# Crop-spraying drone, 40 litres

**Who and why**
- Farm-machinery dealers sell and repair it. Their customers are spraying contractors who move between fields all day in a van or pickup.

**Goals**
- Carry 40 litres (40 kg) of spray.
- Weigh 50 kg ready to fly with an empty tank.
- Hover 18 minutes empty and 7 minutes full.
- Deliver at least 10 litres a minute, with droplet size set from the remote during flight.
- Show the liquid left to about 1 litre.
- Sense obstacles all round and the ground below. Follow field lines by satellite and send a live picture.

**Handling**
- One person folds it without tools, to within 1.3 m long, 1.5 m wide and 1.0 m high.
- It must refuse to take off with any folding joint unlocked.
- A damaged blade is changed in the field with one key.

**Must fit**
- Our flight battery: 52.22 V, 30 Ah, 345 A, 12 kg, about 282 × 134 × 350 mm.
- The pack has an upright slot 51 mm wide and 8.6 mm deep in each side, a sprung latch, and a connector facing down under a rear ledge.

**Environment**
- Outdoors, in rain, dust and crop chemicals; rinsed after work.

**Volume and cost**
- 30,000 a year.
- Retail about €12,000 with one battery; factory cost no more than €5,000.

**Maker**
- A plastics moulder and light-metal caster with its own assembly hall.
- Its presses make no moulded wall thicker than 5 mm.
- It has no composites shop; laminated parts are bought.

The designer's answer:

**1. What it has to lift**

Full, the aircraft weighs 50 + 40 = 90 kg, or 883 N. The battery holds 52.22 V × 30 Ah = 1,567 Wh. Eighteen minutes empty therefore allows 5.2 kW, and seven minutes full about 13 kW. Such low power for this weight calls for large, slow rotors.

**2. Four arms, two rotors on each**

- Eight rotors of 1,372 mm in a flat ring need centres about 1.4 m apart. The ring is then 1.4 / sin 22.5° = 3.7 m across, and its arms, with one hinge each, can't fold within 1.3 m.
- Four single rotors fold well, but each must lift 221 N alone.
- Coaxial pairs share that load. Opposite pods stand only 2,185 mm apart. The lower rotor works in the upper one's wake, which costs some power.

**3. Direct-drive motors with a hollow, fixed shaft**

In a full hover each motor takes 13 kW / 8 = 1.6 kW. At an estimated 1,580 rpm (165 rad/s) that is at most 9.8 N m, against 11 N m rated and 15 N m peak. At the 95 kg estimated below it is 10.3 N m, still within the rating, so no reducer is needed. The windings' heat is to be tested.

The bell turns on two 6804 bearings around a shaft with a 16 mm bore. An 8 mm hose and a 4.4 mm cable fit through it, so antennas and spray heads hang below the lower rotors without booms.

**4. Blades that the price allows**

At 16 per aircraft we need 480,000 blades a year. Bought carbon laminates would strain the cost aim, so blades are moulded in PA6-GF30. The root is 13 mm thick and our limit is 5 mm. A core is moulded first and covered in a second shot: 5 mm of core between two 4 mm skins at the eye. Where the core ends, 488 mm out, the blade is still about 5.5 mm thick, and behind the core up to 6 mm. That breaks the limit, so the core must grow longer and wider.

A blade of about 0.3 kg, centred 0.3 m out, pulls 6 kN at 2,500 rpm. Across the eye that is 6,000 / (21.8 × 13) = 21 MPa on average; the peak at the hole's edge, and its fatigue in wet nylon, have yet to be worked out. One M8 bolt holds each blade. With the bolt out, blade and sleeve slide out sideways.

**5. Arms that stack when folded**

Front arms fold aft and rear arms fold forward, each by 120°. The hinges are 108 mm apart in height, but a pod's folded upper blades lie 117 mm above its arm. With upright hinges, those of the front pods would strike the rear arms. Leaning the hinges back 7° makes the folded front arm run down and the rear one up, so they clear. The same lean brings all four open pods to about 570 mm above the floor.

One pair may pull an estimated 420 N. On the 775 mm front arm:

- The hinge takes 420 × 0.775 = 326 N m. Two bushes 71 mm apart carry 4.6 kN each.
- The bought carbon tube, 50 mm with a 2 mm wall, sees 420 × 685 / 3,480 = 83 MPa at the root socket's mouth.
- Two 8 mm dowels per cheek, 44 mm apart and 73 mm from the hinge, pass the force to the cross beam. The arm's sweep of 34° also twists the cheek, which adds 4.6 × sin 34° × 73 / 44 = 4.3 kN. With its direct share, the worse dowel carries about 6.3 kN, or 125 MPa in shear. It presses on the 6 mm cheek with 131 MPa, and A380 yields at about 160 MPa. Fatigue of cheeks, dowels and hinge pins must be calculated before release.

Each hinge has two short pins, not one long one, because the cables cross on its axis.

**6. A lock that must report itself shut**

A lever along the arm pulls two hooks over a hardened 12 mm roller. The hooks go 8° past centre, and stop screws take out the play. A sprung catch must be pushed aside before the lever opens. A proximity sensor faces a hook of each shut lever, and the flight controller won't arm the motors while one reads open.

**7. A tank that can be weighed**

A tank slung below the frame would need taller legs. This one drops between the side beams. Its wide shoulders and a ledge in front rest on three 50 kg load cells, and its belly clears the beams by about 8 mm when empty. Only hoses and a cable bypass the cells, unless the full belly bulges that far, which needs a sum. Two pegs locate it. Horns on the pump bracket reach under the latched battery and keep the tank down.

The belly holds roughly 285 × 336 × 300 mm = 29 litres and the shoulders 400 × 350 × 140 mm = 20 litres. Walls and cut corners take about 6 litres. The liquid's centre is about 40 mm ahead of the rotors' centre, so emptying shifts the balance little. The battery slides down moulded guides behind the tank.

**8. Spinning discs, not nozzles**

A nozzle's droplet size depends on pressure and orifice. A toothed disc sets it by speed: 80 mm at 15,000 rpm gives a rim speed of 63 m/s. At 5 litres a minute that takes 0.083 × 63 × 0.04 = 0.21 N m, but a disc's motor gives 0.07 N m, and 0.14 N m at peak. It needs a stronger motor and supply. Two magnetically coupled pumps feed the discs, with no shaft seal to leak chemicals. At 5 litres a minute each, 1.6 m of 6 mm bore loses about 30 kPa and the anti-drip valve another 30 kPa. The impeller's tip speed of 17 m/s offers about 150 kPa at no flow.

**9. Cables and electronics**

Speed controllers sit beside the pods in finned cases, which keeps the three phase leads short. Supply leads run from the power board through beams, hinge axes and arm tubes. Grommets hold them at the ends of beams and tubes. Flight, radio and spray modules share a board in the nose. Radars, two stereo eyes, a tilting camera and two satellite antennas complete the sensing.

**Making it at 30,000 a year**

- *Extruded 6061:* cross beams and beam shoes. Constant sections need only sawing and holes.
- *Die-cast A380:* cheeks, arm roots, motor mounts, motor bases, bells, blade clamps and controller cases. They have draft, with machining only at seats and holes.
- *Moulded:* PA6-GF30 for brackets, ASA for outdoor covers, PP-GF30 for pump housings. Ribs replace thick walls.
- *Blown HDPE:* the tank. Bosses and pegs are spin-welded, so no screw pierces it.
- *Investment-cast 42CrMo4:* lock levers, hardened, with milled hooks.
- *Bent 6061 tube:* landing hoops.
- *Bought:* arm tubes, stators, magnet rings, bearings, radars, cameras, load cells, small motors, flow meter and battery.

**Assembly**

1. Join cross beams and side beams through bonded, bolted shoes.
2. Add clips, battery guides, load cells, cheeks and landing gear.
3. Bond each arm in a fixture that sets the pod's roll. Fit lock, controllers, motors and blades.
4. Pin the arms on and bolt in the lock rollers.
5. Fit nose, tail and power board; lay the looms.
6. Close controllers, spray lances, pods and covers.
7. Lower in the tank with its pumps, join hoses and cable, then slide in the battery.

For service, the tank lifts out upward once the battery is out and its lines are off. Controller leads are soldered and potted, so a controller is a workshop job.

**Check against the brief**

- **40 litres:** met by volume, about 43 litres. Lift is to be tested.
- **50 kg:** missed. My estimate is 53 kg plus 2 kg of wiring. Moulded blades and castings are part of the price. To get there, 5 kg must go: what thinner castings and carbon blades would save, and cost, has to be worked out.
- **18 and 7 minutes:** missed at that mass. Power grows with mass to the power 1.5, which gives about 15.6 and 6.5 minutes, with no reserve. Even at 50 kg the targets would drain the pack: will the buyer take shorter flights, or supply one that holds more at the same size and weight?
- **10 litres a minute, droplet control:** missed at full disc speed until the discs have stronger motors; then to be tested.
- **Liquid left to 1 litre:** to be tested, with hoses and cable attached.
- **Sensing, satellite lines, picture:** equipment fitted; to be tested.
- **Folded size:** met, at about 1.10 × 1.32 × 0.82 m. The slanted lower blades set the width.
- **Folding without tools:** met in layout; hand forces to be tested.
- **No take-off unlocked:** sensors fitted on all four arms; the interlock is to be tested.
- **Blade change with one key:** met for the tool, a 5 mm key; the bolt needs fresh thread lock.
- **Battery:** fits at nominal sizes, with 0.5 mm play at each side of a guide; the guides' spacing still needs a tolerance.
- **Rain, chemicals, rinsing:** to be tested. Boards are coated and bearings sealed, but cooling air passes through open windings.
- **Cost:** not costed; all parts and work must be priced against €5,000 before release. Moulded blades, castings, extrusions and the blown tank serve it.

Weak spots, of which I accept only the last:

- The battery's 345 A caps power at 18 kW. Total thrust is then about 883 × (18/13)^⅔ = 1,100 N, only 1.2 times the full weight. The flight controller must therefore refuse take-off when the load cells show more liquid than a set limit, which isn't in the model yet. Flight tests, with gusts and a stopped rotor, have yet to set it; that may cost part of the 40 litres.
- Safe blade clearance is missed, at an estimated 31 mm to the rear legs and 16 mm to the satellite antenna domes. A strike could break a blade, so both must move away from the rotors. How far has to be worked out from the blades' flex at full thrust and in a hard landing.
- Front arms must be folded before rear ones.

**Thin thrust, tight blades**

The model that follows still lacks the blades' extra room, their larger cores, stronger disc motors and the saving of 5 kg. All hold up its release, and so do the flight tests that set the take-off limit and the buyer's answer on flight time.

design.py (build123d, millimetres) builds the pieces and their assembly, and ends with product, the parts list, where each made piece names the folder of its shop programs. Its other words: bodies: what moves as one, the first standing still; joins: how the copies of a body hold; joints: a tree, each at 0 in the pose drawn; stops: copies that meet at the end of a range; order: each copy with the way it comes from, and how far; show: about six seconds of the product at work; bends: pressed aside as the other moves; limbs: a latch, tab or flap that bends as part of its piece; yearly: how many are made in a year; spec: the ratings, loads, sizes and flows of such a product; drives: what moves each axis; tools: tool points with their payload; balances: it walks, flies, swims or balances; harnesses: wires and cables with their ends, holds and runs, cut to length; tolerances: datums, sizes and fits that matter, by piece. Part 1 of 5:

FILE: design.py
"""Folding coaxial spraying drone: four arms, eight rotors, a 40 litre tank and two atomizers."""
import functools
import math
from collections import defaultdict

from build123d import *


SIDES, FRONT, REAR = (1, -1), 0, 1
CORNERS = [(side, end) for end in (FRONT, REAR) for side in SIDES]

# Arms; pairs are (front, rear)
HINGE_X, HINGE_Y, HINGE_Z = 242, (-270, 325), (492, 600)
RAKE, DIHEDRAL, SWEEP, FOLD = 7, 2, 34, 120  # the hinges lean back and inward, so that folded arms stack
ARM_LENGTH, POD_ROLL, POD_LEAN = (775, 669), (13.8, 0.4), 3.2
TUBE_D, TUBE_WALL, TUBE_START, TUBE_SHORT = 50, 2, 34, 24  # the tube runs from the root's shoulder to the mount's
SOCKET_D, SOCKET_BORE, ROOT_END, MOUNT_END, CABLE_WAY = 57, 50.3, 90, 64, 42  # glass beads in the epoxy keep the castings off the tube
ROOT_SCREW_X, MOUNT_SCREW_X, SOCKET_SEAT = 76, 56, 30
EAR_IN, EAR_OUT, FORK_IN, FORK_OUT = 23.5, 30.8, 32, 41.5
PIN_D, PIN_TIP, BUSH_D, BUSH_LENGTH, BUSH_FLANGE = 16, 17.5, 18, 9, (24, 1)
LEVER_PIVOT, LOCK_AT, ROLLER_D, ROLLER_WALL, LOCK_SEAT = (20, -42), (-1, -42), 12, 2.8, 41.3
STOP_X, STOP_Z, STOP_HEAD, STOP_SET = LOCK_AT[0] + ROLLER_D / 2, 7, 2.8, 1  # two screws take the play out of each lock
OVER_CENTRE, HOOK_DWELL, HOOK_TIP = 8, 7.5, 5.5  # degrees round the roller and round the pivot; the hook's reach past the roller
HOOK_R, HOOK_SEAT = ROLLER_D / 2 + 0.1, (LOCK_AT[0] + 0.1, LOCK_AT[1])
CATCH_X, CATCH_T, CATCH_W, CATCH_HOOK, CATCH_Y, CATCH_FOOT, CATCH_SCREW = 48, 2, 9, 2, (-33.5, -53.6), 3.5, 58  # the safety catch
CATCH_ROOT, CATCH_SWING = CATCH_Y[0] - CATCH_FOOT - 1, 10
SENSOR, SENSOR_AT = (28, 10, 16), (-53.3, 29.3)
LUG_HALF, LEVER_IN, LEVER_OUT, LEVER_SWING, LEVER_STOP = 12.35, 13, 17.5, 28.5, 16.5

# Frame
BEAM_HALF, BEAM_DEPTH, BEAM_HEIGHT, BEAM_WEB, BEAM_FLANGE, BEAM_LAND = 200, 64, 68, 3, 3.5, 7
BEAM_TOP, BEAM_BACK, LAND_Y = BEAM_HEIGHT / 2, BEAM_DEPTH / 2, 22
CHEEK_T, CHEEK_BOLT_X = 6, (146, 192)
CHEEK_TOP = BEAM_TOP + CHEEK_T
CHEEK_BOLTS = [(x - HINGE_X, s * LAND_Y) for x in CHEEK_BOLT_X for s in SIDES]
RTK_X, RTK_FLANGE, RTK_SCREWS = sum(CHEEK_BOLT_X) / 2, 3, [(s * 27.5, 0) for s in SIDES]
DOWEL_D, DOWEL_HOLE, DOWEL_LENGTH, CHEEK_DOWELS = 8, 8.1, 14, [(RTK_X - HINGE_X, s * LAND_Y) for s in SIDES]  # they take the arm's moment from cheek to beam
RAIL_X, RAIL_W, RAIL_H, RAIL_WALL, RAIL_BOLT, RAIL_SLEEVE = 165, 30, 50, 2, 18, (7, 0.8)  # side beams
SHOE_BASE, SHOE_LEG, SHOE_WALL, SHOE_H = 6, 58, 3, 56
SHOE_SCREWS, SHOE_BOLTS = [(a * 10, b * 19) for a in SIDES for b in SIDES], [(22, 1), (46, 1), (32, -1)]
CLIP_REACH, CLIP_W, CLIP_FOOT, CLIP_MOUTH = 210, 18, 5, 43
CELL_H, CELL_TOP, CELL_REACH, CELL_ALONG, BEARER, BEARER_SCREW = 10, 15, 50, 5, (100, 12, 4), 4.5  # load cells and their bars
SIDE_BEARER_W, PEG_AT, PEG_D, PEG_H, PEG_HOLE = 25, 38, 14, 11, 16  # two pegs locate the tank on the cells

# Landing gear
LEG_D, LEG_WALL, TRACK, SPLAY = 28, 1.5, 458, 6.7
LEG_LEAN, LEG_KNEE, SHIN_LEAN = (7, -3), (0, 180), (7, 31)  # the rear legs lean aft only below the rotor that passes them
LIMITER_D, SLEEVE_HEAD = 8.5, (12, 1)  # steel sleeves carry the screws' preload through the nylon flanges
HOOP_R, HOOP_RAMP, HOOP_RISE, LEG_SOCKET, LEG_BOLT, LEG_RIVET, LEG_FLANGE = 60, 38, 115, 68, 57, 86, 4.4
BRACE_D, BRACE_Z, BRACE_SHORT, BRACE_BOLT = 20, 208, 17, 50
CLAMP_BOLTS, CLAMP_SEAT, BRACE_SEAT, LEG_SEAT = [(25, 26), (19.5, -25)], 6.5, 13.5, 17.6

# Rotor pod; heights in a motor count from the mount's deck
DECK, DECK_D, WAIST_D = 46, 96, 76
COVER_HALF, COVER_BELT, COVER_WALL, COVER_SCREW, COVER_BOSS, COVER_SEAT = 54, 23, 10, (-24, 29), 42, 48
BASE_D, BASE_T, BASE_SCREW, CARRIER_D, CARRIER_TOP, LEAD_R, LEAD_HOLE = 104, 3.5, 16, 66, 44, 41, 12
AIR_HOLES, AIR_HOLE = [s * a for s in SIDES for a in (36, 62, 118, 144)], 11  # bearings of the inlets through deck and base
STATOR_D, STATOR_H, STATOR_Z, SLOTS, POLES, AIR_GAP, END_TURNS, LEAD_BOOT = 100, 33, 13, 36, 42, 0.5, 3.5, 1
BELL_D, RING_BORE, RING_Z, BELL_Z, HUB_Z, HUB_THROAT = 108, 104.6, (11, 50), (51, 54), (16, 78), 27.5
SHAFT_D, SHAFT_BORE, SHAFT_FLANGE, SHAFT_TOP = 20, 16, 26, 86
BEARING_D, BEARING_W, BEARING_LAND, BEARING_Z = 32, 7, 23.5, (20, 62)  # seats for 6804
NUT_Z, BEARING_SEAT = BEARING_Z[1] + BEARING_W, BEARING_D - 0.02
FLOAT_SEAT, PRELOAD_GAP, SHAFT_SEAL = BEARING_D + 0.02, 0.9, (25, 4)  # the floating bearing, its spring, and the lip seal: bore, width
PRELOAD_Z, SEAL_Z = BEARING_Z[0] + BEARING_W + PRELOAD_GAP, HUB_Z[1] - 0.5 - SHAFT_SEAL[1]
FAN_D, FAN_Z, FAN_VANES, FAN_SCREW = 132, (58, 60), 30, 36
ROTOR_D, PIVOT_R, PIVOT_Z, SLEEVE_D, WASHER_T, BLADE_EYE, BLADE_ROOT, CLAMP_T = 1372, 38, 63, 12, 1.5, 34, 13, 8
BLADE_Z, WAVE_GAP = PIVOT_Z + WASHER_T + BLADE_ROOT / 2, 0.7  # a wave washer sets the drag of each blade
CLAMP_Z = PIVOT_Z + BLADE_ROOT + 2 * WASHER_T + WAVE_GAP
BLADE_LEAD, BLADE_LAG = 113, 110  # how far a blade folds until it meets the hub
# Blade rows: radius, chord, pitch angle, thickness, rise
BLADE = [(42, 31, 0, 12.2, 0), (62, 33, 2, 12, 0.4), (90, 43, 10, 11, 1.8), (135, 72, 14, 9.6, 2.8), (190, 90, 13, 8.6, 3.6), (270, 86, 11, 7.8, 4.5),
         (370, 74, 9.2, 6.8, 5.5), (470, 62, 7.8, 5.8, 6.2), (570, 50, 6.8, 4.4, 6.6), (640, 41, 6.2, 3.2, 6.8), (ROTOR_D / 2, 24, 6, 1.8, 7)]
# The solid blade is moulded in two shots, which keeps its walls thin
CORE_SHARE, CORE_FRONT, CORE_BACK = 0.36, 0.1, [0.9, 0.9, 0.85, 0.72, 0.66, 0.62, 0.58, 0.55, 0.55, 0.55, 0.55]  # of the thickness; of the chord, row by row
CORE_EYE, CORE_EYE_T, CORE_LENGTH = 28, 5, 450
BLADE_HEEL, GATE_Y, CORE_TAB = 15.8, 3, 5  # both shots are gated side by side on a flat behind the eye, the core through a tab
AZIMUTH = {(1, FRONT): (76.5, 74.5), (-1, FRONT): (-72, -74), (1, REAR): (99, 98), (-1, REAR): (-99, -97)}  # upper, lower rotor
STOW_SKEW = ((2, 19), (8, 34))  # how far the folded blades point outboard of their arm
COLLAR_D, COLLAR_Z, SPIGOT_D, SPIGOT_TOP, STALK_TIP = 32, (88.5, 99), 22, 113, 208

# Speed controllers; z counts from the tube's axis
ESC_AT, ESC_X, ESC_W, ESC_FLOOR, ESC_BOARD_Z, ESC_ROOF, ESC_TOP = 124, (-46, 55), 56, 27.5, 31, 36.4, 51
ESC_SCREWS, ESC_FEET, ESC_LENS = [(x, s * 20) for x in (-36.5, 4) for s in SIDES], (-34, 26), (-58, -46.5)
ESC_BOARD, ESC_PAD, BOARD_T, FET_H = (-54, 51, 48), (13, 38, 40), 1.6, 2.3
PAD_T, ESC_PROPS = 2, [(x, s * 7.25) for x in (16, 36) for s in SIDES]  # the lid squeezes the thermal pad by a quarter, against props under the board
GASKET_T, GASKET_SHEET = 2, 3  # closed-cell foam as squeezed and as cut
GASKET_Z = ((GASKET_T - GASKET_SHEET) / 2, (GASKET_T + GASKET_SHEET) / 2)

# Spray lance: inboard and down from the pod's centre; heights in the atomizer count from its crown
KNEE, LANCE_D, LANCE_WALL, ATOMIZER_AT, ATOMIZER_TILT = 236, 29, 2, (57, 275), 4.6
LANCE_GRIP, LANCE_SEAT, LANCE_SPIGOT, LANCE_SPLIT = 168, 3, 128, 0.25
LANCE_SCREWS = [(s * 14.8, -LANCE_GRIP) for s in SIDES]
ATOMIZER_D, ATOMIZER_RIM, ATOMIZER_SCREW, ATOMIZER_FLOOR, DISC_D, DISC_Z, DISC_HUB = 54, -27, -33, (-88.5, -86), 80, -97, -108
ATOMIZER_RIB_SCREW = -66
FEED_R, VALVE_H, SPINNER_D, SPINNER_H, SPINNER_SCREW, DISC_NUT = 19.2, 22, 27, 36, 9.5, -106

# Tank
TANK_WALL, TANK_SEAM, TANK_TOP, TANK_BACK = 3, -60, 720, 130
NECK_AT, NECK_TILT, NECK_D, NECK_PITCH, CAP_D = (136, TANK_SEAM, 757), 9, 110, 6, 130
THREAD_FOOT, THREAD_TURNS, THREAD_H, CAP_BORE = -12, 1.25, 2, 115  # buttress thread 114 x 6
DRAIN_Z, DRAIN_Y, DRAIN_D, PORT_D, OUTLET_HOLE = 234, (-190, 118), 38, 16, 20
TANK_BOSSES, BOSS_H, BRACKET_T = [(s * 88, z) for s in SIDES for z in (308, 334)], 10, 3
# Pumps; lengths count from the middle of the aircraft
PUMP_Y, PUMP_Z, VOLUTE, CUP_END, LANTERN_END, PUMP_END = 176, 212, (38, 63), 88, 100, 131
PUMP_FLANGE, PUMP_SCREW, PUMP_MOTOR_SCREW, OUTLET, OUTLET_TOP = 3, 23, 12.5, (10, 48), 42
INLET, STRAINER_ARM, SPIDER_HUB, SPINDLE = 20, 34, (45, 52.5), 40
STRAP_X, STRAP_W, STRAP_SCREW, LANTERN_D = 80, 12, 33, 48
METER_Z, METER_SCREW = 306, 22

# Battery
BATTERY_HALF, BATTERY_Y, BATTERY_Z, GUIDE_Y, GUIDE_W, GUIDE_Z, GUIDE_T = 141, (150, 284), (352, 690), 198, 50, (430, 620), 17
GUIDE_FLOOR, GUIDE_PLAY, GUIDE_WEDGE, NOTCH_Z, NOTCH, LATCH_TRAVEL = 3, 0.6, (6, 22), (576, 590), 5, 6
SOCKET_SCREW, SOCKET_TOP, BUS_X, BUS_W, BUS_T, BUS_Y, BUS_Z = 56, 650, 13, 18, 3, (27, 46, 66), 44
TERMINAL_HALF = 25  # the socket's insulating block, which reaches in under the tail cover

# Nose
SHELL, NOSE_TIP, NOSE_BACK = 2.4, -504, -232
TRAY_Z, TRAY_T, TRAY_BOLT_X, TRAY_RIBS = 437, 3, 90, (37, 113)
NOSE_BOARD_AT, NOSE_BOARD = (0, -368, 446), (250, 104)
NOSE_BOARD_SCREWS = [(s * 119, y) for s in SIDES for y in (-45, 0, 45)]
MODULE_X, MODULE, MODULE_SCREWS, MODULE_STACK = (-74, 0, 74), (68, 76, 22), [(a * 28, b * 32) for a in SIDES for b in SIDES], 11
MODULE_BOARD, MODULE_POSTS = (46, 66), [(-17, -27), (17, 27)]
RADAR_AT, RADAR_D, RADAR_H, RADAR_SCREW, RADAR_WALL = (0, -385, 600), 73, 90, 20, 2.6
LAMP_X, LAMP_Z, LAMP_Y, LAMP, LAMP_PITCH, LAMP_SCREWS = 161, 468, -428, (31, 70, 19), 37, [(-8, 0), (8, 0)]
EYE_X, EYE_Z, EYE_Y, BAR_Y, BAR_T, BAR_SCREW = 57, 484, -490, -430, 3.5, 28
CAMERA_AT, YOKE_Z, YOKE_X, YOKE_SCREW, GIMBAL_SCREW = (0, -492, 376), (400, 404), (-37, 20), 9, 10
BELLY_HALF, BELLY_Z, BELLY_SCREWS = 145, (387, 423), [(s * 134, y) for s in SIDES for y in (-395, -335)]
NOSE_SCREWS = [(-392, 468), (-345, 468)]

# Tail, in the rear cross beam's axes
TAIL_Z, TAIL_SCREWS, HOSE_HOLE = (-58, 66), [(s * x, y) for s in SIDES for x, y in ((118, 112), (84, 166))], (100, 74)
POWER_BOARD_AT, POWER_BOARD = (0, 106, -40), (156, 104)
POWER_BOARD_SCREWS = [(a * 72, b * 46) for a in SIDES for b in SIDES]
REAR_RADAR_Y, REAR_RADAR_SCREW = 112, 35
TAIL_FRONT, TAIL_DRAFT, TAIL_SKIRT, TAIL_DRAINS = 10, 1.5, 6, [(x, 173) for x in (-68, 0, 68)]

# Wiring; pairs are (front, rear)
GROMMET_T, LOOM_D, LOOM_Y, TUBE_GROMMETS, RAIL_GROMMET_IN = 6, (14, 17.5), -6, (110, 80), 70
HOSE_D, TANK_CABLE_D, RAIL_WAYS, TAIL_WAYS, TIE_MOUNT = 8, 5.6, (-5, 11), (-7, 7), (19, 4.3)
VOLTS, ROTOR_AMPS, PHASE_AMPS = 52.22, 31, 35  # each rotor's currents in a loaded hover
PUMP_AMPS, SPINNER_AMPS, RADAR_VOLTS, RADAR_AMPS = 2.3, 2.4, 15, 0.8
ESC_LEAD_X, ESC_LEADS, LAMP_PLUG, SMA_H = 46.4, 11.5, 27, 9.5
ESC_LEAD_Z, ESC_BUNDLES = 37, [(12.7, 10.6), (-ESC_LEADS, 9.6)]  # y, diameter
ESC_SUPPLY, ESC_PHASES = [(12.6, 3.4), (4.8, 3.4)], [(k * 6.8 - ESC_LEADS, 2.8) for k in (-1, 0, 1)]  # y, hole
# Sockets on the right half of each board; the left half mirrors them
POWER_PLUGS = {"front upper": (38, -24), "front lower": (38, 2), "rear upper": (62, -24), "rear lower": (62, 2), "trunk": (66, 28), "arm": (50, 28),
               "atomizer": (35, 28), "payload": (48, 44), "lock": (66, 38), "battery": (28, 44)}
NOSE_PLUGS = {"trunk": (90, 14), "arm": (88, 43), "lock": (74, 43), "cell": (60, 43), "radio": (111, 15), "rtk": (64, 15), "lamp": (108, -18), "eye": (58, -18),
              "sensor": (14, -18), "centre": (37, -14)}
JACKS = [(name, side) for name in ("radio", "rtk") for side in SIDES]

# Mouldings
WALL_R, RIB_R, SHUT_OFF = 1.5, 0.8, 3  # inside radius between walls and at the root of a rib; the lean of an edge along which the mould's halves meet

PITCH = {2.5: 0.45, 3: 0.5, 4: 0.7, 5: 0.8, 6: 1, 8: 1.25, 10: 1.5}
ADD, CUT, KEEP, ASIDE = Mode.ADD, Mode.SUBTRACT, Mode.INTERSECT, Mode.PRIVATE
HERE, FLIP = Location(), Rot(180, 0, 0)
ALONG_X, FACING = Plane.YZ.location, Plane.XZ.location  # sketches in (y, z) drawn out along +x, and in (x, z) along -y
X, Y, Z = Vector(1, 0, 0), Vector(0, 1, 0), Vector(0, 0, 1)


# ---------------------------------------------------------------- sketches and features

def sin(angle):
    return math.sin(math.radians(angle))


def cos(angle):
    return math.cos(math.radians(angle))


def tan(angle):
    return math.tan(math.radians(angle))


def point(frame, *xyz):
    return (frame * Pos(*xyz)).position


def way(frame, direction):
    return point(frame, *direction) - frame.position


def aimed(origin, z_dir, x_dir=None):
    return Plane(origin=origin, x_dir=x_dir, z_dir=z_dir).location


def rect(x0, x1, y0, y1, r=0):
    return [(x0, y0, r), (x1, y0, r), (x1, y1, r), (x0, y1, r)]


def centred(w, h, r=0):
    return rect(-w / 2, w / 2, -h / 2, h / 2, r)


def about_x(half):
    """An outline from its half on one side of the x axis."""
    return half + [(p[0], -p[1], *p[2:]) for p in half[::-1] if p[1]]


def about_y(half):
    return half + [(-p[0], *p[1:]) for p in half[::-1] if p[0]]


def corners(points):
    """Each corner of an outline, with its radius and the directions to its two neighbours."""
    spots = [Vector(*p[:2]) for p in points]
    return [(b, p[2] if len(p) > 2 else 0, (a - b).normalized(), (c - b).normalized())
            for p, a, b, c in zip(points, spots[-1:] + spots, spots, spots[1:] + spots)]


def sketch(points):
    """The face inside corners (x, y) or (x, y, radius)."""
    turns, edges = [], []
    for at, r, u, v in corners(points):
        half = u.get_angle(v) / 2
        turns.append((at + u * (r / tan(half)), at + (u + v).normalized() * (r / sin(half) - r), at + v * (r / tan(half))) if r else (at,))
    for turn, following in zip(turns, turns[1:] + turns):
        if len(turn) > 1:
            edges.append(Edge.make_three_point_arc(*turn))
        if (turn[-1] - following[0]).length > 1e-6:
            edges.append(Edge.make_line(turn[-1], following[0]))
    return Face(Wire(edges))


def inset(points, by):
    """The same outline, moved inward."""
    sense = math.copysign(1, sum(a[0] * b[1] - a[1] * b[0] for a, b in zip(points, points[1:] + points)))
    moved = []
    for at, r, u, v in corners(points):
        bend = sense * v.cross(u).Z
        at += (u + v) * (by / bend)
        moved.append((at.X, at.Y, max(r - by * math.copysign(1, bend), 0.3) if r else 0))
    return moved


def pad(points, z0, z1, draft=0, at=HERE, mode=ADD, shift=(0, 0)):
    """An outline drawn out from z0 to z1, narrowing by the draft."""
    first = at * Pos(0, 0, z0) * sketch(points)
    if not draft:
        return extrude(first, z1 - z0, dir=way(at, Z), mode=mode)
    return loft([first, at * Pos(*shift, z1) * sketch(inset(points, abs(z1 - z0) * tan(draft)))], ruled=True, mode=mode)


def twin_pad(points, half, draft, at=HERE, mode=ADD):
    """An outline drawn out both ways from a parting plane."""
    ends = inset(points, half * tan(draft))
    return loft([at * Pos(0, 0, z) * sketch(p) for z, p in ((-half, ends), (0, points), (half, ends))], ruled=True, mode=mode)


def spun(profile, at=HERE, mode=ADD):
    """A profile of (radius, z) corners, revolved about z."""
    return revolve(at * FACING * sketch(profile), Axis(at.position, way(at, Z)), mode=mode)


def post(d, z0, z1, draft=0, at=HERE, mode=ADD, spots=((0, 0),)):
    """Round bosses or holes, d across at z0."""
    top = d / 2 - abs(z1 - z0) * tan(draft)
    one = spun([(0, z0), (d / 2, z0), (top, z1), (0, z1)], mode=ASIDE)
    return pattern(one, [at * Pos(*spot) for spot in spots], mode)


def ring(outside, bore, z0, z1, at=HERE, mode=ADD):
    return spun(rect(bore / 2, outside / 2, z0, z1), at, mode)


def pattern(shape, places, mode=ADD):
    copies = [place * solid for place in places for solid in shape.solids()]
    return Part(copies) if mode == ASIDE else add(copies, mode=mode)


def around(count, start=0):
    return [Rot(0, 0, start + 360 * k / count) for k in range(count)]


def faceted(facets, inside, radius, wall=0):
    """A convex body, symmetric in x, with rounded edges. Each facet passes through three corners; with a wall, the room inside it."""
    block = Solid.make_box(1600, 1600, 1600, Plane(Vector(inside) - Vector(800, 800, 800)))
    for facet in facets:
        for side in SIDES:
            a, b, c = (Vector(side * x, y, z) for x, y, z in facet)
            normal = (b - a).cross(c - a).normalized()
            normal *= math.copysign(1, normal.dot(a - Vector(inside)))
            if side > 0 or abs(normal.X) > 1e-6:
                block = block.split(Plane(a - normal * radius, z_dir=normal), Keep.BOTTOM)
    return block.offset_3d([], radius - wall, kind=Kind.ARC)


def inside_corners(body):
    """The edges at which two of a body's faces meet in a sharp hollow."""
    normals = defaultdict(list)
    for face in body.faces():
        for edge in face.edges():
            normals[edge] += [face.normal_at(edge @ 0.5)] if edge.length > 1e-4 else []
    return [edge for edge, n in normals.items() if len(n) == 2 and n[0].get_angle(n[1]) > 10 and body.is_inside(edge @ 0.5 + (n[0] - n[1]).normalized() * 0.3)]


def round_corners(piece, radius, where=lambda middle: True):
    """Fillets the inside corners of a piece that is being built, or those whose middle passes the test."""
    fillet([edge for edge in inside_corners(piece.solid()) if where(edge @ 0.5)], radius)


def domed(points, z0, z1, draft, radius, at=HERE):
    """A drafted pad with a rounded edge at z1."""
    body = pad(points, z0, z1, draft, mode=ASIDE).solid()
    return at * body.fillet(radius, body.edges().group_by(Axis.Z)[0 if z1 < z0 else -1])


def level(a, b):
    """A facet that runs straight across the aircraft, through two (y, z) corners."""
    return (0, *a), (100, *a), (0, *b)


def upright(a, b):
    """An upright facet through two (x, y) corners."""
    return (*a, 0), (*a, 100), (*b, 0)


def lengthwise(a, b, y, ways=SIDES, draft=1.2):
    """Facets through two (x, z) corners at y, taken clockwise as seen from the front, that fall away by the draft fore and aft."""
    inward = Vector(b[1] - a[1], a[0] - b[0]).normalized() * (100 * tan(draft))
    return [((a[0], y, a[1]), (b[0], y, b[1]), (a[0] + inward.X, y + 100 * k, a[1] + inward.Y)) for k in ways]


def drilled(at, along, d, depth):
    return {"at": tuple(at), "along": tuple(along), "d": d, "depth": depth}


def reamed(at, along, d, depth):
    return {**drilled(at, along, d - 0.3, depth + d / 2), "ream": d}


def tapped(at, along, size, depth):
    return {**drilled(at, along, round(size - PITCH[size], 2), depth + 3 * PITCH[size]), "tap": size, "tap_depth": depth}


def drill(holes):
    """Cuts a table of holes, each with its drill point; threads stand at their major diameter."""
    tools = []
    for hole in holes:
        r, depth = hole.get("ream", hole["d"]) / 2, hole["depth"]
        mouth = [(hole["tap"] / 2, -0.5), (hole["tap"] / 2, hole["tap_depth"]), (r, hole["tap_depth"])] if "tap" in hole else [(r, -0.5)]
        if "countersink" in hole:
            mouth = [(hole["countersink"] / 2 + 0.5, -0.5), (r, hole["countersink"] / 2 - r)]
        tools.append(spun([(0, -0.5), *mouth, (r, depth), (0, depth + 0.6 * r)], aimed(hole["at"], hole["along"]), ASIDE))
    add(tools, mode=CUT)


def machined(blank, holes):
    with BuildPart() as piece:
        add(blank)
        drill(holes)
    return piece.part


# ---------------------------------------------------------------- skeleton

def beam_frame(end):
    return Pos(0, HINGE_Y[end], HINGE_Z[end]) * Rot(-RAKE, 0, 0)


def web_frame(end):
    """A cross beam's own axes: its web lies toward +y, and faces the tank."""
    return beam_frame(end) * Rot(180 * end, 0, 0)


def fork_frame(side, end):
    return beam_frame(end) * Rot(0, 0, 90 - 90 * side) * Pos(HINGE_X, 0, 0)


def fold_sense(side, end):
    return side * (1 - 2 * end)


def arm_frame(side, end):
    """x runs out along the open arm, z up its hinge."""
    return fork_frame(side, end) * Rot(0, -DIHEDRAL, 0) * Rot(0, 0, -fold_sense(side, end) * SWEEP)


def root_frame(side, end):
    """The arm's axes, turned over where needed so that it folds toward +y."""
    return arm_frame(side, end) * Rot(90 - 90 * fold_sense(side, end), 0, 0)


def pod_roll(side, end):
    return fold_sense(side, end) * POD_ROLL[end]


def tip_frame(side, end):
    return arm_frame(side, end) * Pos(ARM_LENGTH[end], 0, 0) * Rot(pod_roll(side, end), 0, 0)


def pod_frame(side, end):
    return tip_frame(side, end) * Rot(0, -POD_LEAN, 0)


def motor_frame(side, end, up):
    return pod_frame(side, end) * Rot(90 - 90 * up, 0, 0) * Pos(0, 0, DECK)


def esc_frame(side, end, up):
    return tip_frame(side, end) * Pos(-ESC_AT, 0, 0) * Rot(-90 * up, 0, 0)


def lance_frame(side):
    """x points inboard, y up the pod."""
    pod = pod_frame(side, REAR)
    normal = (X * -side).cross(way(pod, Z))
    return aimed(pod.position, normal, way(pod, Z).cross(normal))


def hoop_frame(side):
    """x runs aft, y up the splayed plane of the hoop, from the centre line of its feet."""
    return aimed((side * TRACK / 2, 0, LEG_D / 2), (cos(SPLAY), 0, side * sin(SPLAY)), Y)


def leg_top(end):
    """Where a leg meets its socket's flange, in the plane of the hoop."""
    top = point(beam_frame(end), 0, 0, -CHEEK_TOP - CHEEK_T)
    return Vector(top.Y, (top.Z - LEG_D / 2) / cos(SPLAY))


def leg_down(end, leans=LEG_LEAN):
    return Vector((2 * end - 1) * sin(leans[end]), -cos(leans[end]))


def leg_knee(end):
    return leg_top(end) + leg_down(end) * LEG_KNEE[end]


def leg_frame(side, end):
    """z runs down the leg, x outboard."""
    hoop = hoop_frame(side)
    return aimed(point(hoop, *leg_top(end)), way(hoop, leg_down(end)), way(hoop, Z) * side)


def brace_frame(side, end):
    """At the crossing of leg and brace: x inboard, y upward."""
    knee, down = point(hoop_frame(side), *leg_knee(end)), way(hoop_frame(side), leg_down(end, SHIN_LEAN))
    return aimed(knee + down * ((BRACE_Z - knee.Z) / down.Z), (X * side).cross(down), X * -side)


def clip_frame(side, end):
    """On the side beam's outer face, where the folded arm passes: x outboard, y from the beam toward the arm."""
    y = point(root_frame(1, end) * Rot(0, 0, FOLD), CLIP_REACH, 0, 0).Y
    centre = point(RAIL, side * (RAIL_X + RAIL_W / 2), (y - RAIL.position.Y) / cos(RAIL_SLOPE), 0)
    return aimed(centre, (X * side).cross(way(web_frame(end), -Z)), X * side)


def pump_frame(side):
    """z runs outboard along the pump, y upward."""
    return aimed((0, PUMP_Y, PUMP_Z), X * side, Y * side)


RAIL_ENDS = [point(web_frame(end), 0, BEAM_BACK + SHOE_BASE, 0) for end in (FRONT, REAR)]
RAIL_LENGTH, RAIL_SLOPE = (RAIL_ENDS[1] - RAIL_ENDS[0]).length, (RAIL_ENDS[1] - RAIL_ENDS[0]).get_angle(Y)
RAIL, RAIL_MITRE = Pos((RAIL_ENDS[0] + RAIL_ENDS[1]) / 2) * Rot(RAIL_SLOPE, 0, 0), RAIL_SLOPE + RAKE
CELLS = [beam_frame(FRONT) * Pos(0, 0, BEAM_TOP), *(RAIL * Pos(s * RAIL_X, CELL_ALONG, RAIL_H / 2) for s in SIDES)]
GUIDE_BOLTS = [point(RAIL, 0, (GUIDE_Y - RAIL.position.Y) / cos(RAIL_SLOPE) + s * RAIL_BOLT * tan(RAIL_SLOPE), s * RAIL_BOLT) for s in SIDES]
NECK = Pos(NECK_AT) * Rot(0, NECK_TILT, 0)
ATOMIZER = Pos(ATOMIZER_AT[0], -ATOMIZER_AT[1], 0) * Rot(0, 0, ATOMIZER_TILT) * Rot(-90, 0, 0)
SLEEVE = Rot(0, POD_LEAN, 0) * Rot(0, -90, 0)  # in the pod: z runs down the arm tube, x upward
BRACKET = aimed((0, TANK_BACK + BOSS_H, 0), Y, -X)  # on the tank's back: y upward, z aft
BRACE_HALF = brace_frame(1, FRONT).position.X


# ---------------------------------------------------------------- frame

BEAM_SECTION = about_x([(BEAM_BACK, BEAM_TOP, 1), (-BEAM_BACK, BEAM_TOP, 1), (-BEAM_BACK, BEAM_TOP - BEAM_LAND, 1), (-16, BEAM_TOP - BEAM_LAND, 1),
                        (-13, BEAM_TOP - BEAM_FLANGE, 1), (13, BEAM_TOP - BEAM_FLANGE, 1), (16, BEAM_TOP - BEAM_LAND, 1),
                        (BEAM_BACK - BEAM_WEB, BEAM_TOP - BEAM_LAND, 2)])
BEAM_DOWELS = [(s * RTK_X, s * y) for s in SIDES for _, y in CHEEK_DOWELS]
BEAM_HOLES = [
    *(tapped((x, y * LAND_Y, z * BEAM_TOP), Z * -z, size, BEAM_LAND + 2) for y in SIDES for z in SIDES
      for x, size in [(0, 4), *((s * x, 5) for s in SIDES for x in CHEEK_BOLT_X), *((s * x, 4) for s in SIDES for x in (SOCKET_SCREW, TRAY_BOLT_X))]),
    *(drilled((s * RAIL_X + x, BEAM_BACK, z), -Y, 5.5, BEAM_WEB + 1) for s in SIDES for x, z in SHOE_SCREWS),
    *(drilled((s * RAIL_X, BEAM_BACK, 0), -Y, 25, BEAM_WEB + 1) for s in SIDES),
    *(drilled((s * RTK_X, 0, -BEAM_TOP), Z, 14, BEAM_FLANGE + 1) for s in SIDES)]


def make_cross_beam():
    """An extruded channel with tapped lands; the cables lie in it. The rear one is the front one turned over."""
    with BuildPart() as beam:
        pad(BEAM_SECTION, -BEAM_HALF, BEAM_HALF, at=ALONG_X)
        post(DOWEL_D, -BEAM_TOP, BEAM_TOP, mode=CUT, spots=BEAM_DOWELS)
        drill(BEAM_HOLES)
    return beam.part


def across_rail(bolts):
    """Where bolts cross a side beam, as its own (y, z)."""
    return [tuple(point(RAIL.inverse(), *p))[1:] for p in bolts]


SHOE_SLEEVES = [(s * (along - RAIL_LENGTH / 2), s * z * RAIL_BOLT) for s in SIDES for along, z in SHOE_BOLTS]
CLIP_SLEEVES, GUIDE_SLEEVES = across_rail(point(clip_frame(1, end), 0, s * RAIL_BOLT, 0) for end in (FRONT, REAR) for s in SIDES), across_rail(GUIDE_BOLTS)


def make_beam_sleeve():
    """Enters through one wall of the box section and bears on the other, which its bolt clamps to the shoe."""
    with BuildPart() as sleeve:
        ring(RAIL_SLEEVE[0], RAIL_SLEEVE[0] - 2 * RAIL_SLEEVE[1], RAIL_WALL - RAIL_W / 2, RAIL_W / 2)
    return sleeve.part


def make_guide_sleeve():
    """A hollow dowel through the box section and the battery guide's floor."""
    with BuildPart() as sleeve:
        ring(RAIL_SLEEVE[0], RAIL_SLEEVE[0] - 2 * RAIL_SLEEVE[1], -RAIL_W, GUIDE_FLOOR)
    return sleeve.part


def rail_holes():
    d, through = RAIL_SLEEVE[0], RAIL_W + 1
    rows = ((SHOE_SLEEVES, 5.5, through), (SHOE_SLEEVES, d + 0.2, RAIL_WALL + 1), (CLIP_SLEEVES, d + 0.2, through), (GUIDE_SLEEVES, d + 0.1, through))
    return [*(drilled((RAIL_W / 2, y, z), -X, size, depth) for spots, size, depth in rows for y, z in spots),
            *(drilled((0, CELL_ALONG + s * LAND_Y, RAIL_H / 2), -Z, 3.3, RAIL_WALL + 1) for s in SIDES)]


def make_side_beam():
    half, mitre = RAIL_LENGTH / 2 - 0.4, RAIL_H / 2 * tan(RAIL_MITRE)
    with BuildPart() as beam:
        pad([(-half - mitre, -RAIL_H / 2), (half - mitre, -RAIL_H / 2), (half + mitre, RAIL_H / 2), (-half + mitre, RAIL_H / 2)],
            -RAIL_W / 2, RAIL_W / 2, at=ALONG_X)
        pad(inset(centred(RAIL_W, RAIL_H), RAIL_WALL), -RAIL_LENGTH, RAIL_LENGTH, at=FACING, mode=CUT)
        drill(rail_holes())
    return beam.part


SHOE_IN = RAIL_W / 2 + 0.05
SHOE_SECTION = about_y([(SHOE_IN + SHOE_WALL, 0, 1), (SHOE_IN + SHOE_WALL, SHOE_LEG, 1), (SHOE_IN, SHOE_LEG, 1), (SHOE_IN, SHOE_BASE, 0.4)])
SHOE_CROSS = [point(Pos(0, SHOE_BASE, 0) * Rot(RAIL_MITRE, 0, 0), 0, along, z * RAIL_BOLT) for along, z in SHOE_BOLTS]
SHOE_HOLES = [drilled((0, 0, 0), Y, 25, SHOE_BASE + 1), *(tapped((x, 0, z), Y, 5, SHOE_BASE + 2) for x, z in SHOE_SCREWS),
              *(drilled(p + X * (SHOE_IN + SHOE_WALL), -X, 5.5, RAIL_W + 8) for p in SHOE_CROSS)]


def make_beam_shoe():
    """Takes a side beam's end, which is bonded with epoxy and bolted, and lets its cables through into the cross beam."""
    rise = [(y, (y - SHOE_BASE) * tan(RAIL_MITRE)) for y in (-1, SHOE_LEG + 1)]
    with BuildPart() as shoe:
        pad(SHOE_SECTION, -SHOE_H, SHOE_H)
        pad([(y, z - SHOE_H / 2) for y, z in rise] + [(y, z + SHOE_H / 2) for y, z in rise[::-1]], -RAIL_W, RAIL_W, at=ALONG_X, mode=KEEP)
        drill(SHOE_HOLES)
    return shoe.part


LOCK_SPOTS = [(p.X, s * p.Y) for p in [point(Rot(0, 0, -SWEEP), *LOCK_AT, 0)] for s in SIDES]


def cheek_casting(up):
    """Half of a hinge fork. It lies flat on the cross beam; its bosses are faced square to the hinge."""
    lean, hinge = math.copysign(BEAM_TOP * tan(DIHEDRAL), -up), Rot(0, -up * DIHEDRAL, 0)
    with BuildPart() as bosses:
        for d, top, spots in ((29, FORK_OUT, [(0, 0)]), (16, LOCK_SEAT, LOCK_SPOTS)):
            for x, y in spots:
                boss = spun([(0, 28), (d / 2 - 0.5, 28), (d / 2, BEAM_TOP + 1), (d / 2 - 0.7, 45), (0, 45)], Pos(x + lean, y), ASIDE)
                add(boss & pad(centred(200, 200), FORK_IN, top, at=hinge, mode=ASIDE))
    with BuildPart() as cheek:
        pad(about_x([(26, 13, 16), (-15, 46, 10), (-35, 46, 8), (-44, BEAM_BACK, 6), (-106, BEAM_BACK, 6)]), BEAM_TOP, CHEEK_TOP, 3)
        add(bosses.part)
        pad(about_x([(-19, 20, 3), (-39, 14, 3)]), CHEEK_TOP, CHEEK_TOP - 2.5, 8, mode=CUT)
        post(15, CHEEK_TOP, BEAM_TOP, 4, mode=CUT, spots=[(RTK_X - HINGE_X, 0)])
        post(6.2, CHEEK_TOP, BEAM_TOP, 3.5, mode=CUT, spots=CHEEK_BOLTS)
    return cheek.part


def cheek_holes(up):
    hinge = Rot(0, -up * DIHEDRAL, 0)
    down = way(hinge, -Z)
    locks = [point(hinge, x, y, LOCK_SEAT) for x, y in LOCK_SPOTS]
    return [reamed(point(hinge, 0, 0, FORK_OUT), down, BUSH_D, 11), *(reamed((x, y, CHEEK_TOP), -Z, DOWEL_HOLE, CHEEK_T) for x, y in CHEEK_DOWELS),
            *(tapped((RTK_X - HINGE_X + x, y, CHEEK_TOP), -Z, 3, CHEEK_T + 1) for x, y in RTK_SCREWS if up > 0),
            *({**drilled(p, down, 6.2, 10), "countersink": 13.5} if up > 0 else tapped(p, down, 6, 11) for p in locks)]


def make_upper_cheek():
    return machined(cheek_casting(1), cheek_holes(1))


def make_lower_cheek():
    return machined(cheek_casting(-1), cheek_holes(-1))


def make_hinge_bush():
    r, bore, rim, foot = BUSH_D / 2 + 0.02, PIN_D / 2 + 0.03, BUSH_FLANGE[0] / 2, FORK_IN - BUSH_FLANGE[1]
    top = foot + BUSH_LENGTH
    with BuildPart() as bush:
        spun([(bore, foot), (rim, foot), (rim, FORK_IN), (r, FORK_IN), (r, top - 0.7), (r - 0.4, top), (bore + 0.3, top), (bore, top - 0.3)])
    return bush.part


PIN_KEY, PIN_R = (8, 5), PIN_D / 2 - 0.05  # hexagon socket: across flats, depth
PIN_PROFILE = [(0, PIN_TIP), (4.2, PIN_TIP), (5, PIN_TIP + 0.8), (5, EAR_OUT), (PIN_R - 0.3, EAR_OUT), (PIN_R, EAR_OUT + 0.5), (PIN_R, FORK_OUT - 0.5),
               (PIN_R - 0.5, FORK_OUT), (0, FORK_OUT)]


def hexagon(across_flats):
    return [(across_flats / 2 / cos(30) * cos(60 * k), across_flats / 2 / cos(30) * sin(60 * k)) for k in range(6)]


def make_hinge_pin():
    """A flush shoulder pin, M10 with thread lock, above and below the cables, which cross the hinge on its axis."""
    with BuildPart() as pin:
        spun(PIN_PROFILE)
        pad(hexagon(PIN_KEY[0]), FORK_OUT, FORK_OUT - PIN_KEY[1], mode=CUT)
    return pin.part


def make_lock_roller():
    """The hooks' hardened striker; it stands still, and spaces the two cheeks."""
    with BuildPart() as roller:
        ring(ROLLER_D, ROLLER_D - 2 * ROLLER_WALL, -FORK_IN, FORK_IN)
    return roller.part


def clip_seat():
    """The folded tube's axis, in an arm clip's own axes."""
    seat = Vector()
    for end in (FRONT, REAR):
        folded = clip_frame(1, end).inverse() * root_frame(1, end) * Rot(0, 0, FOLD)
        along = way(folded, X)
        seat += (folded.position - along * (folded.position.Z / along.Z)) / 2
    return seat


def make_arm_clip():
    """A ribbed C of 64 Shore D into which the folded arm snaps."""
    seat, r = clip_seat(), TUBE_D / 2 + 0.5
    jaws = [(-20, -34, 0), (12, -33, 5), (18, -23, 0), (18, 23, 0), (12, 33, 5), (-34, 33, 10), (-47, 20, 10), (-47, -25, 3)]
    with BuildPart() as clip:
        twin_pad([(0, -25), (CLIP_FOOT, -25), (CLIP_FOOT, 25, 1), *((seat.X + x, seat.Y + y, k) for x, y, k in jaws), (0, 34, 3)], CLIP_W / 2, 0.5)
        spun(about_x([(r, 0), (r + 0.15, CLIP_W / 2), (0, CLIP_W / 2)]), Pos(seat), CUT)
        twin_pad(about_x([(22, 26.5), (14.5, CLIP_MOUTH / 2), (0, CLIP_MOUTH / 2)]), CLIP_W / 2, -1, Pos(seat), CUT)
        for pocket in ([(-43, 2), (-29.5, 2), (-26, 15), (-43, 15)], [(-42, 18.5), (-23.5, 18.5), (-12, 29), (-32, 29)],
                       [(-43, -15), (-26, -15), (-29.5, -2), (-43, -2)], [(-43, -30), (-12, -29.5), (-23.5, -18.5), (-43, -18.5)]):
            for s in SIDES:
                pad([(x, y, 1.2) for x, y in pocket], s * CLIP_W / 2, s * 1.8, 1.5, Pos(seat), CUT)
        post(5.5, -1, CLIP_FOOT + 1, at=ALONG_X, mode=CUT, spots=[(s * RAIL_BOLT, 0) for s in SIDES])
    return clip.part


def make_battery_guide():
    """A rail on the side beam: the battery slides down it, centres itself on its wedge-shaped top, and latches in its notch."""
    half, (foot, top), (low, high) = GUIDE_W / 2, GUIDE_Z, NOTCH_Z
    outline = about_y([(half, foot, 8), (half, low, 0.6), (half - NOTCH, low, 0.4), (half - NOTCH, high, 0.4), (half, high, 0.6), (half, top - GUIDE_WEDGE[1], 8),
                       (half - GUIDE_WEDGE[0], top, 5)])
    room = [(x, y, r if r > 4 else 2) for x, y, r in inset(outline, 3)]
    bolts = [(0, p.Z) for p in GUIDE_BOLTS]
    with BuildPart() as guide:
        pad(outline, 0, GUIDE_T, 1)
        add(domed(room, 0, GUIDE_T - 3, 1, WALL_R), mode=CUT)
        for z in range(GUIDE_Z[0] + 40, GUIDE_Z[1] - 60, 40):
            pad(rect(1.5 - GUIDE_W / 2, GUIDE_W / 2 - 1.5, z - 1.1, z + 1.1), GUIDE_T - 2, 2, 1)
        post(16, GUIDE_T - 2, 0, 1, spots=bolts)
        round_corners(guide, RIB_R)
        post(11, GUIDE_T, GUIDE_FLOOR, 1, mode=CUT, spots=bolts)
        post(RAIL_SLEEVE[0] + 0.1, 0, GUIDE_FLOOR, mode=CUT, spots=bolts)
    return guide.part


BEARER_HOLES = [{**drilled((s * BEARER_SCREW, 0, BEARER[2] / 2), -Z, 3.4, BEARER[2] + 1), "countersink": 7} for s in SIDES]


def make_tank_bearer():
    """Spreads a load cell's force along the tank's ledge."""
    length, width, height = BEARER
    with BuildPart() as bearer:
        pad(centred(length, width), -height / 2, height / 2)
        drill(BEARER_HOLES)
    return bearer.part


SIDE_BEARER_HOLES = [*BEARER_HOLES, drilled((PEG_AT, 0, BEARER[2] / 2), -Z, PEG_HOLE, BEARER[2] + 1)]


def make_side_bearer():
    """Also takes one of the tank's pegs, so that side forces pass through the load cell and not round it."""
    length, _, height = BEARER
    with BuildPart() as bearer:
        pad(centred(length, SIDE_BEARER_W), -height / 2, height / 2)
        drill(SIDE_BEARER_HOLES)
    return bearer.part


# ---------------------------------------------------------------- landing gear

LEG_START = 12  # the tube ends this far below the socket's flange


def hoop_corners():
    """The hoop's centre line, corner by corner: two legs, two feet, and a raised bar between them."""
    halves = []
    for end in (FRONT, REAR):
        down, ramp = leg_down(end, SHIN_LEAN), Vector((1 - 2 * end) * cos(HOOP_RAMP), sin(HOOP_RAMP))
        low = HOOP_R - (ramp - down).normalized().Y * HOOP_R / sin(ramp.get_angle(-down) / 2)
        foot = leg_knee(end) + down * ((low - leg_knee(end).Y) / down.Y)
        halves.append([leg_top(end) + leg_down(end) * LEG_START, *[leg_knee(end)] * (end == REAR), foot, foot + ramp * ((HOOP_RISE - low) / ramp.Y)])
    return halves[0] + halves[1][::-1]


def hoop_holes():
    holes = []
    for end in (FRONT, REAR):
        inward = leg_down(end).cross(Z) * (2 * end - 1)
        holes += [drilled(leg_top(end) + leg_down(end) * along - inward * (LEG_D / 2), inward, d, depth)
                  for along, d, depth in ((LEG_BOLT, 5.5, LEG_D + 1), (LEG_RIVET, 3.2, 4))]
    return holes


def make_landing_hoop():
    line = hoop_corners()
    with BuildPart() as hoop:
        with BuildLine() as path:
            FilletPolyline(*line, radius=HOOP_R)
        with BuildSketch(Plane(line[0], z_dir=leg_down(FRONT))):
            Circle(LEG_D / 2)
            Circle(LEG_D / 2 - LEG_WALL, mode=CUT)
        sweep(path=path.line)
        drill(hoop_holes())
    return hoop.part


def leg_flange(side, end):
    """The face of a leg socket that lies on the lower cheek, in the leg's axes."""
    return leg_frame(side, end).inverse() * fork_frame(side, end) * Pos(0, 0, -CHEEK_TOP) * FLIP


def leg_socket_casting(side, end):
    flange = leg_flange(side, end)
    pull = way(flange.inverse(), Z)
    with BuildPart() as socket:
        post(34.6, LEG_SOCKET, -20, -0.55)
        pad(centred(9.5, 2 * LEG_SEAT - 0.2, 1), LEG_SOCKET - 2, -20, -0.55)
        gusset = [(-36 + 10 * end, -20), (-35 + 10 * end, 22), (-20, LEG_SOCKET - 10)]
        rib = loft([Pos(0, 0, z) * sketch(rect(x, -10, -2 + z / 90, 2 - z / 90, RIB_R)) for x, z in gusset], ruled=True, mode=ASIDE).solid()
        add(rib.fillet(0.5, rib.edges().group_by(Axis.Z)[-1]))
        split(bisect_by=Plane(flange * Pos(0, 0, 1)), keep=Keep.TOP)
        pad(rect(-105, -40, -31, 31, 6), 0, LEG_FLANGE, 3, flange, shift=(LEG_FLANGE * pull.X / pull.Z, LEG_FLANGE * pull.Y / pull.Z))
        round_corners(socket, WALL_R, lambda p: point(flange.inverse(), *p).Z < LEG_FLANGE + 0.1 or p.X < -LEG_D / 2)  # on the flange and along the gusset
        post(LEG_D + 0.32, LEG_START, LEG_SOCKET, -0.6, mode=CUT)
        spun([(0, LEG_START), (LEG_D / 2 - LEG_WALL, LEG_START), (LEG_D / 2 + 0.4, LEG_START - 4), (LEG_D / 2 + 1.2, -25), (0, -25)], mode=CUT)
    return socket.part


def leg_socket_holes(side, end):
    flange = leg_flange(side, end)
    return [drilled((0, LEG_SEAT, LEG_BOLT), -Y, 5.5, 2 * LEG_SEAT + 1), *(drilled(point(flange, x, y, 0), way(flange, Z), LIMITER_D, LEG_FLANGE + 0.5) for x, y in CHEEK_BOLTS)]


def make_leg_socket(side, end):
    return machined(leg_socket_casting(side, end), leg_socket_holes(side, end))


BRACE_HOLES = [drilled((s * (BRACE_HALF - BRACE_BOLT), 0, BRACE_D / 2), -Z, 4.5, BRACE_D + 1) for s in SIDES]


def make_brace():
    with BuildPart() as brace:
        ring(BRACE_D, BRACE_D - 2 * LEG_WALL, BRACE_SHORT - BRACE_HALF, BRACE_HALF - BRACE_SHORT, ALONG_X)
        drill(BRACE_HOLES)
    return brace.part


def clamp_axes(hand):
    return aimed((0, 0, 0), (hand * sin(SPLAY - 0.5), cos(SPLAY - 0.5), 0), -Z), aimed((0, 0, 0), X * hand, -Z)


def clamp_room(hand):
    leg, brace = clamp_axes(hand)
    with BuildPart() as room:
        spun(about_x([(LEG_D / 2, 5), (LEG_D / 2 + 0.25, 33), (0, 33)]), leg)
        post(BRACE_D + 0.04, 0, 62, at=brace)
    return room.part


def make_brace_clamp(hand):
    """Half of the tee that grips leg and brace; three bolts draw two halves together."""
    leg, brace = clamp_axes(hand)
    bolts = [(hand * x, y) for x, y in CLAMP_BOLTS]
    with BuildPart() as clamp:
        spun(about_x([(LEG_D / 2 + 3, 29), (LEG_D / 2 - 1, 30.5), (0, 30.5)]), leg)
        spun([(0, 0), (BRACE_D / 2 + 2.5, 0), (BRACE_D / 2 + 2.5, 57), (BRACE_D / 2 - 1, 58.5), (0, 58.5)], brace)
        pad([(hand * x, y, r) for x, y, r in [(8, 25, 0), (27, 36, 6), (46, 5, 0), (46, -7, 0), (20, -35, 6), (4, -24, 0)]], 0, 3.5, 2)
        split(bisect_by=Plane.XY.offset(0.3), keep=Keep.TOP)
        round_corners(clamp, WALL_R, lambda p: p.Z > 3)  # on the web and between the sleeves
        post(9.4, 1, CLAMP_SEAT, 2, spots=bolts)
        post(10, 1, BRACE_SEAT, 2, spots=[(hand * BRACE_BOLT, 0)])
        add(clamp_room(hand), mode=CUT)
        post(4.5, BRACE_SEAT, 0, -0.6, mode=CUT, spots=[*bolts, (hand * BRACE_BOLT, 0)])
    return clamp.part

# ---------------------------------------------------------------- arms

def socket_core(start, end, at):
    """The tapered core that leaves stock in a tube socket, and forms the cable way behind it."""
    mouth = SOCKET_BORE / 2 - 0.4
    return spun([(0, start - 6), (CABLE_WAY / 2 - 0.4, start - 6), (CABLE_WAY / 2, start + 0.4), (mouth - (end - start) * tan(1.3), start + 0.4),
                 (mouth, end), (0, end)], at, ASIDE)


def bore_socket(start, end, at):
    r = SOCKET_BORE / 2
    spun([(0, start), (r, start), (r, end - 0.6), (r + 0.6, end), (0, end)], at, CUT)


def socket_sleeve(start, end, screw, at):
    """A tube socket as cast, with a seat above and below for the screws that pin the bond."""
    post(SOCKET_D, start, end, at=at)
    for s in SIDES:
        post(12, TUBE_D / 2 - 1, SOCKET_SEAT, 10, at * Pos(0, 0, screw) * Rot(0, 90 * s, 0))


def socket_holes(screw, at):
    return [drilled(point(at, s * SOCKET_SEAT, 0, screw), way(at, X * -s), 4.5, 8) for s in SIDES]


ROOT_AXIS, LUG_FACE = aimed((0, 0, 0), X, Z), STOP_X + STOP_HEAD + STOP_SET


def root_pocket():
    """The room between the root's ears, open toward the frame and toward the side to which the arm folds. It leaves a rib on each ear for the pin's thread."""
    with BuildPart() as pocket:
        pad(rect(-26, 26, -EAR_IN + 0.7, EAR_IN - 0.7, 6), TUBE_START - 6, -60, -1.4, ALONG_X)
        pad(rect(0, 60, -EAR_IN + 0.9, EAR_IN - 0.9, 3), 19, -60, -1.4, ALONG_X)
        pad(rect(-37.5, 0, -EAR_IN + 1.1, EAR_IN - 1.1, 3), LEVER_STOP, -60, -1.4, ALONG_X)
        for s in SIDES:
            pad(rect(-9, 9, *sorted((s * (PIN_TIP - 0.8), s * EAR_OUT)), 2.5), TUBE_START - 6, -9, 1.4, ALONG_X, CUT)
    return pocket.part


def root_casting():
    (px, py), seat = LEVER_PIVOT, LUG_FACE
    with BuildPart() as root:
        twin_pad(about_x([(TUBE_START + 1, 31, 2), (8, 31, 14), (-17, 12, 12)]), EAR_OUT, 1)
        socket_sleeve(TUBE_START - 2, ROOT_END, ROOT_SCREW_X, ROOT_AXIS)
        for y in (-19, 19):  # ribs from the ears onto the socket
            rib = twin_pad(rect(TUBE_START, 66, y - 2, y + 2), EAR_OUT, 1, mode=ASIDE)
            add(rib & pad(about_x([(66, 19), (TUBE_START, EAR_OUT - 0.5)]), -40, 40, at=FACING, mode=ASIDE))
        twin_pad([(seat, -27), (seat, py - 4.5, 1), (px - 7, py - 4.5), (px - 3, py - 7, 4), (px + 7, py - 7, 6), (px + 7, -27)], LUG_HALF, 1.5)
        twin_pad([(CATCH_X - 1, -26), (CATCH_X, CATCH_Y[0], 1), (CATCH_SCREW + 4.1, CATCH_Y[0]), (CATCH_SCREW + 4.2, CATCH_Y[0] - 2, 0.6),
                  (CATCH_SCREW + 7, CATCH_Y[0] - 2, 1), (CATCH_SCREW + 10, -26)], CATCH_W / 2, 1)
        for s in SIDES:
            post(8.2, s * EAR_OUT, s * (PIN_TIP - 2), 2, mode=CUT)
            pad(rect(9.5, 29, -6, 6, 2.5), s * EAR_OUT, s * EAR_IN, 5, mode=CUT)
            post(5.6, s * LUG_HALF, 0, 2, mode=CUT, spots=[LEVER_PIVOT])
            post(5, s * LUG_HALF, 0, 2, mode=CUT, spots=[(px + 1.7, py + 8)])
        add([root_pocket(), socket_core(TUBE_START, ROOT_END, ROOT_AXIS)], mode=CUT)
    return root.part


PIN_THREAD = EAR_OUT - PITCH[10] - 0.2  # above it, the ears are counterbored for the run-out of the pins' thread
ROOT_HOLES = [*(drilled((0, 0, s * EAR_OUT), Z * -s, 10.2, EAR_OUT - PIN_THREAD) for s in SIDES), *(tapped((0, 0, s * PIN_THREAD), Z * -s, 10, 15) for s in SIDES),
              drilled((*LEVER_PIVOT, LUG_HALF), -Z, 6.1, 2 * LUG_HALF + 1), *(tapped((LUG_FACE, LOCK_AT[1], s * STOP_Z), X, 4, 10.6) for s in SIDES),
              tapped((CATCH_SCREW, CATCH_Y[0], 0), Y, 3, 5.4), *socket_holes(ROOT_SCREW_X, ROOT_AXIS)]


def make_arm_root():
    """The knuckle on the tube. Its lug carries the lever, and the stop screws that meet the lock roller."""
    with BuildPart() as root:
        add(root_casting())
        bore_socket(TUBE_START, ROOT_END, ROOT_AXIS)
        drill(ROOT_HOLES)
    return root.part


def lever_channel():
    with BuildPart() as channel:
        pad(about_x([(140, 5.5), (82, 6.5), (38, LEVER_IN - 0.2), (-20, LEVER_IN - 0.2)]), 55, 5, -0.9, FACING)
        pad([(-20, -56), (17.6, -56), (18, -50), (40, -50), (82, -38), (122, -34), (128, -26), (129, 0), (-20, 0)], -20, 20, mode=KEEP)
        pad(rect(CATCH_X - 0.2, CATCH_SCREW + 4.5, -CATCH_W / 2 - 0.5, CATCH_W / 2 + 0.5, 0.5), 56, 40, -1, FACING)  # the window through which the catch is fitted
    return channel.part


def hook_face():
    """The milled face of the hooks: a lead-in, a dwell concentric with the pivot, and a seat that wraps the roller past dead centre."""
    seat, pivot = Vector(*HOOK_SEAT), Vector(*LEVER_PIVOT)
    crest = seat - Vector(cos(OVER_CENTRE), sin(OVER_CENTRE)) * HOOK_R
    dwell = pivot - Vector(cos(HOOK_DWELL), sin(HOOK_DWELL)) * (crest - pivot).length
    return dwell + Vector(-1.5, -4), dwell, crest, seat + Y * HOOK_R, seat + Vector(2, HOOK_R)


def lever_casting():
    (x, y), r, stock = LOCK_AT, ROLLER_D / 2, 1
    hook = [(x - r - 7, y + r + 8.4, 8), (x - r - 7, y - HOOK_TIP, 2), (x - r + stock, y - HOOK_TIP, 1), (x - r + stock, y + r - stock, r - stock), (x + 1, y + r - stock),
            (x + 3, y + r + 0.3), (x + r + 1, y + r + 0.3, 3)]
    with BuildPart() as lever:
        twin_pad([(11, -53, 3), (41, -53, 10), (83, -41, 10), (124, -37, 5), (132, -27, 1), (94, -29.5), (88, -31), (42, -34), (11.7, -33.5), (6, y + r + 8.4, 3), *hook], LEVER_OUT, 1.4)
        pad(about_x([(140, 8.5), (82, 10), (38, LEVER_OUT + 0.2), (-20, LEVER_OUT + 0.2)]), 0, 60, at=FACING, mode=KEEP)
        twin_pad([(38, -52), (40, CATCH_Y[1], 1), (CATCH_X + 4, CATCH_Y[1], 2), (CATCH_X + 9, -47)], CATCH_W / 2 + 3, 1.4)  # the land for the catch
        add(lever_channel(), mode=CUT)
    return lever.part


LEVER_HOLES = [drilled((*LEVER_PIVOT, LEVER_OUT), -Z, 6.1, 2 * LEVER_OUT + 1)]


def make_lock_lever():
    """Lies along the arm. Its two hooks draw the lock roller against the stop screws and spring over centre, so that the arm's load pulls it shut."""
    lead, dwell, crest, crown, back = (tuple(p)[:2] for p in hook_face())
    with BuildPart() as lever:
        add(lever_casting())
        with BuildSketch():
            with BuildLine():
                RadiusArc(dwell, crest, math.dist(crest, LEVER_PIVOT))
                RadiusArc(crest, crown, HOOK_R)
                Polyline(crown, (back[0] + 1, back[1]), (back[0] + 1, lead[1]), lead, dwell)
            make_face()
        extrude(amount=LEVER_OUT, both=True, mode=CUT)
        drill(LEVER_HOLES)
    return lever.part


def make_lever_catch():
    """A sprung hook that stands through the shut lever. Its holding face is square, so that only a thumb frees it."""
    (seat, land), x, back = CATCH_Y, CATCH_X, CATCH_X + CATCH_T
    under, foot = land - 0.2, seat - CATCH_FOOT
    with BuildPart() as catch:
        twin_pad([(x, seat, 1), (CATCH_SCREW + 4, seat), (CATCH_SCREW + 4, foot, 0.5), (back, foot, 1), (back, under - 6, 0.6), (x + 0.3, under - 6, 0.6),
                  (x - CATCH_HOOK - 0.2, under - 1.2, 0.5), (x - CATCH_HOOK - 0.2, under), (x, under)], CATCH_W / 2, 0.6)
        post(3.4, -seat - 1, 1 - foot, at=FACING, mode=CUT, spots=[(CATCH_SCREW, 0)])
    return catch.part


def tube_nuts(side, end):
    """The M4 inserts in an arm tube's wall, each with z pointing outward."""
    tip = Pos(ARM_LENGTH[end], 0, 0) * Rot(pod_roll(side, end), 0, 0)
    places = [frame * Rot(turn, 0, 0) for frame in (Pos(ROOT_SCREW_X, 0, 0), tip * Pos(-MOUNT_SCREW_X, 0, 0)) for turn in (0, 180)]
    return places + [tip * Pos(x - ESC_AT, 0, 0) * Rot(90 * s, 0, 0) for x in ESC_FEET for s in SIDES]


def make_arm_tube(side, end):
    """Wound to this drawing by a composites shop, and so listed as bought"""
    with BuildPart() as tube:
        ring(TUBE_D, TUBE_D - 2 * TUBE_WALL, TUBE_START, ARM_LENGTH[end] - TUBE_SHORT, ALONG_X * Rot(0, 0, 45))
        pattern(post(8, TUBE_D / 2 - 6, TUBE_D / 2 - 1, mode=ASIDE), tube_nuts(side, end))
        pattern(post(4, TUBE_D / 2 - 7, TUBE_D / 2 + 1, mode=ASIDE), tube_nuts(side, end), CUT)
    return tube.part
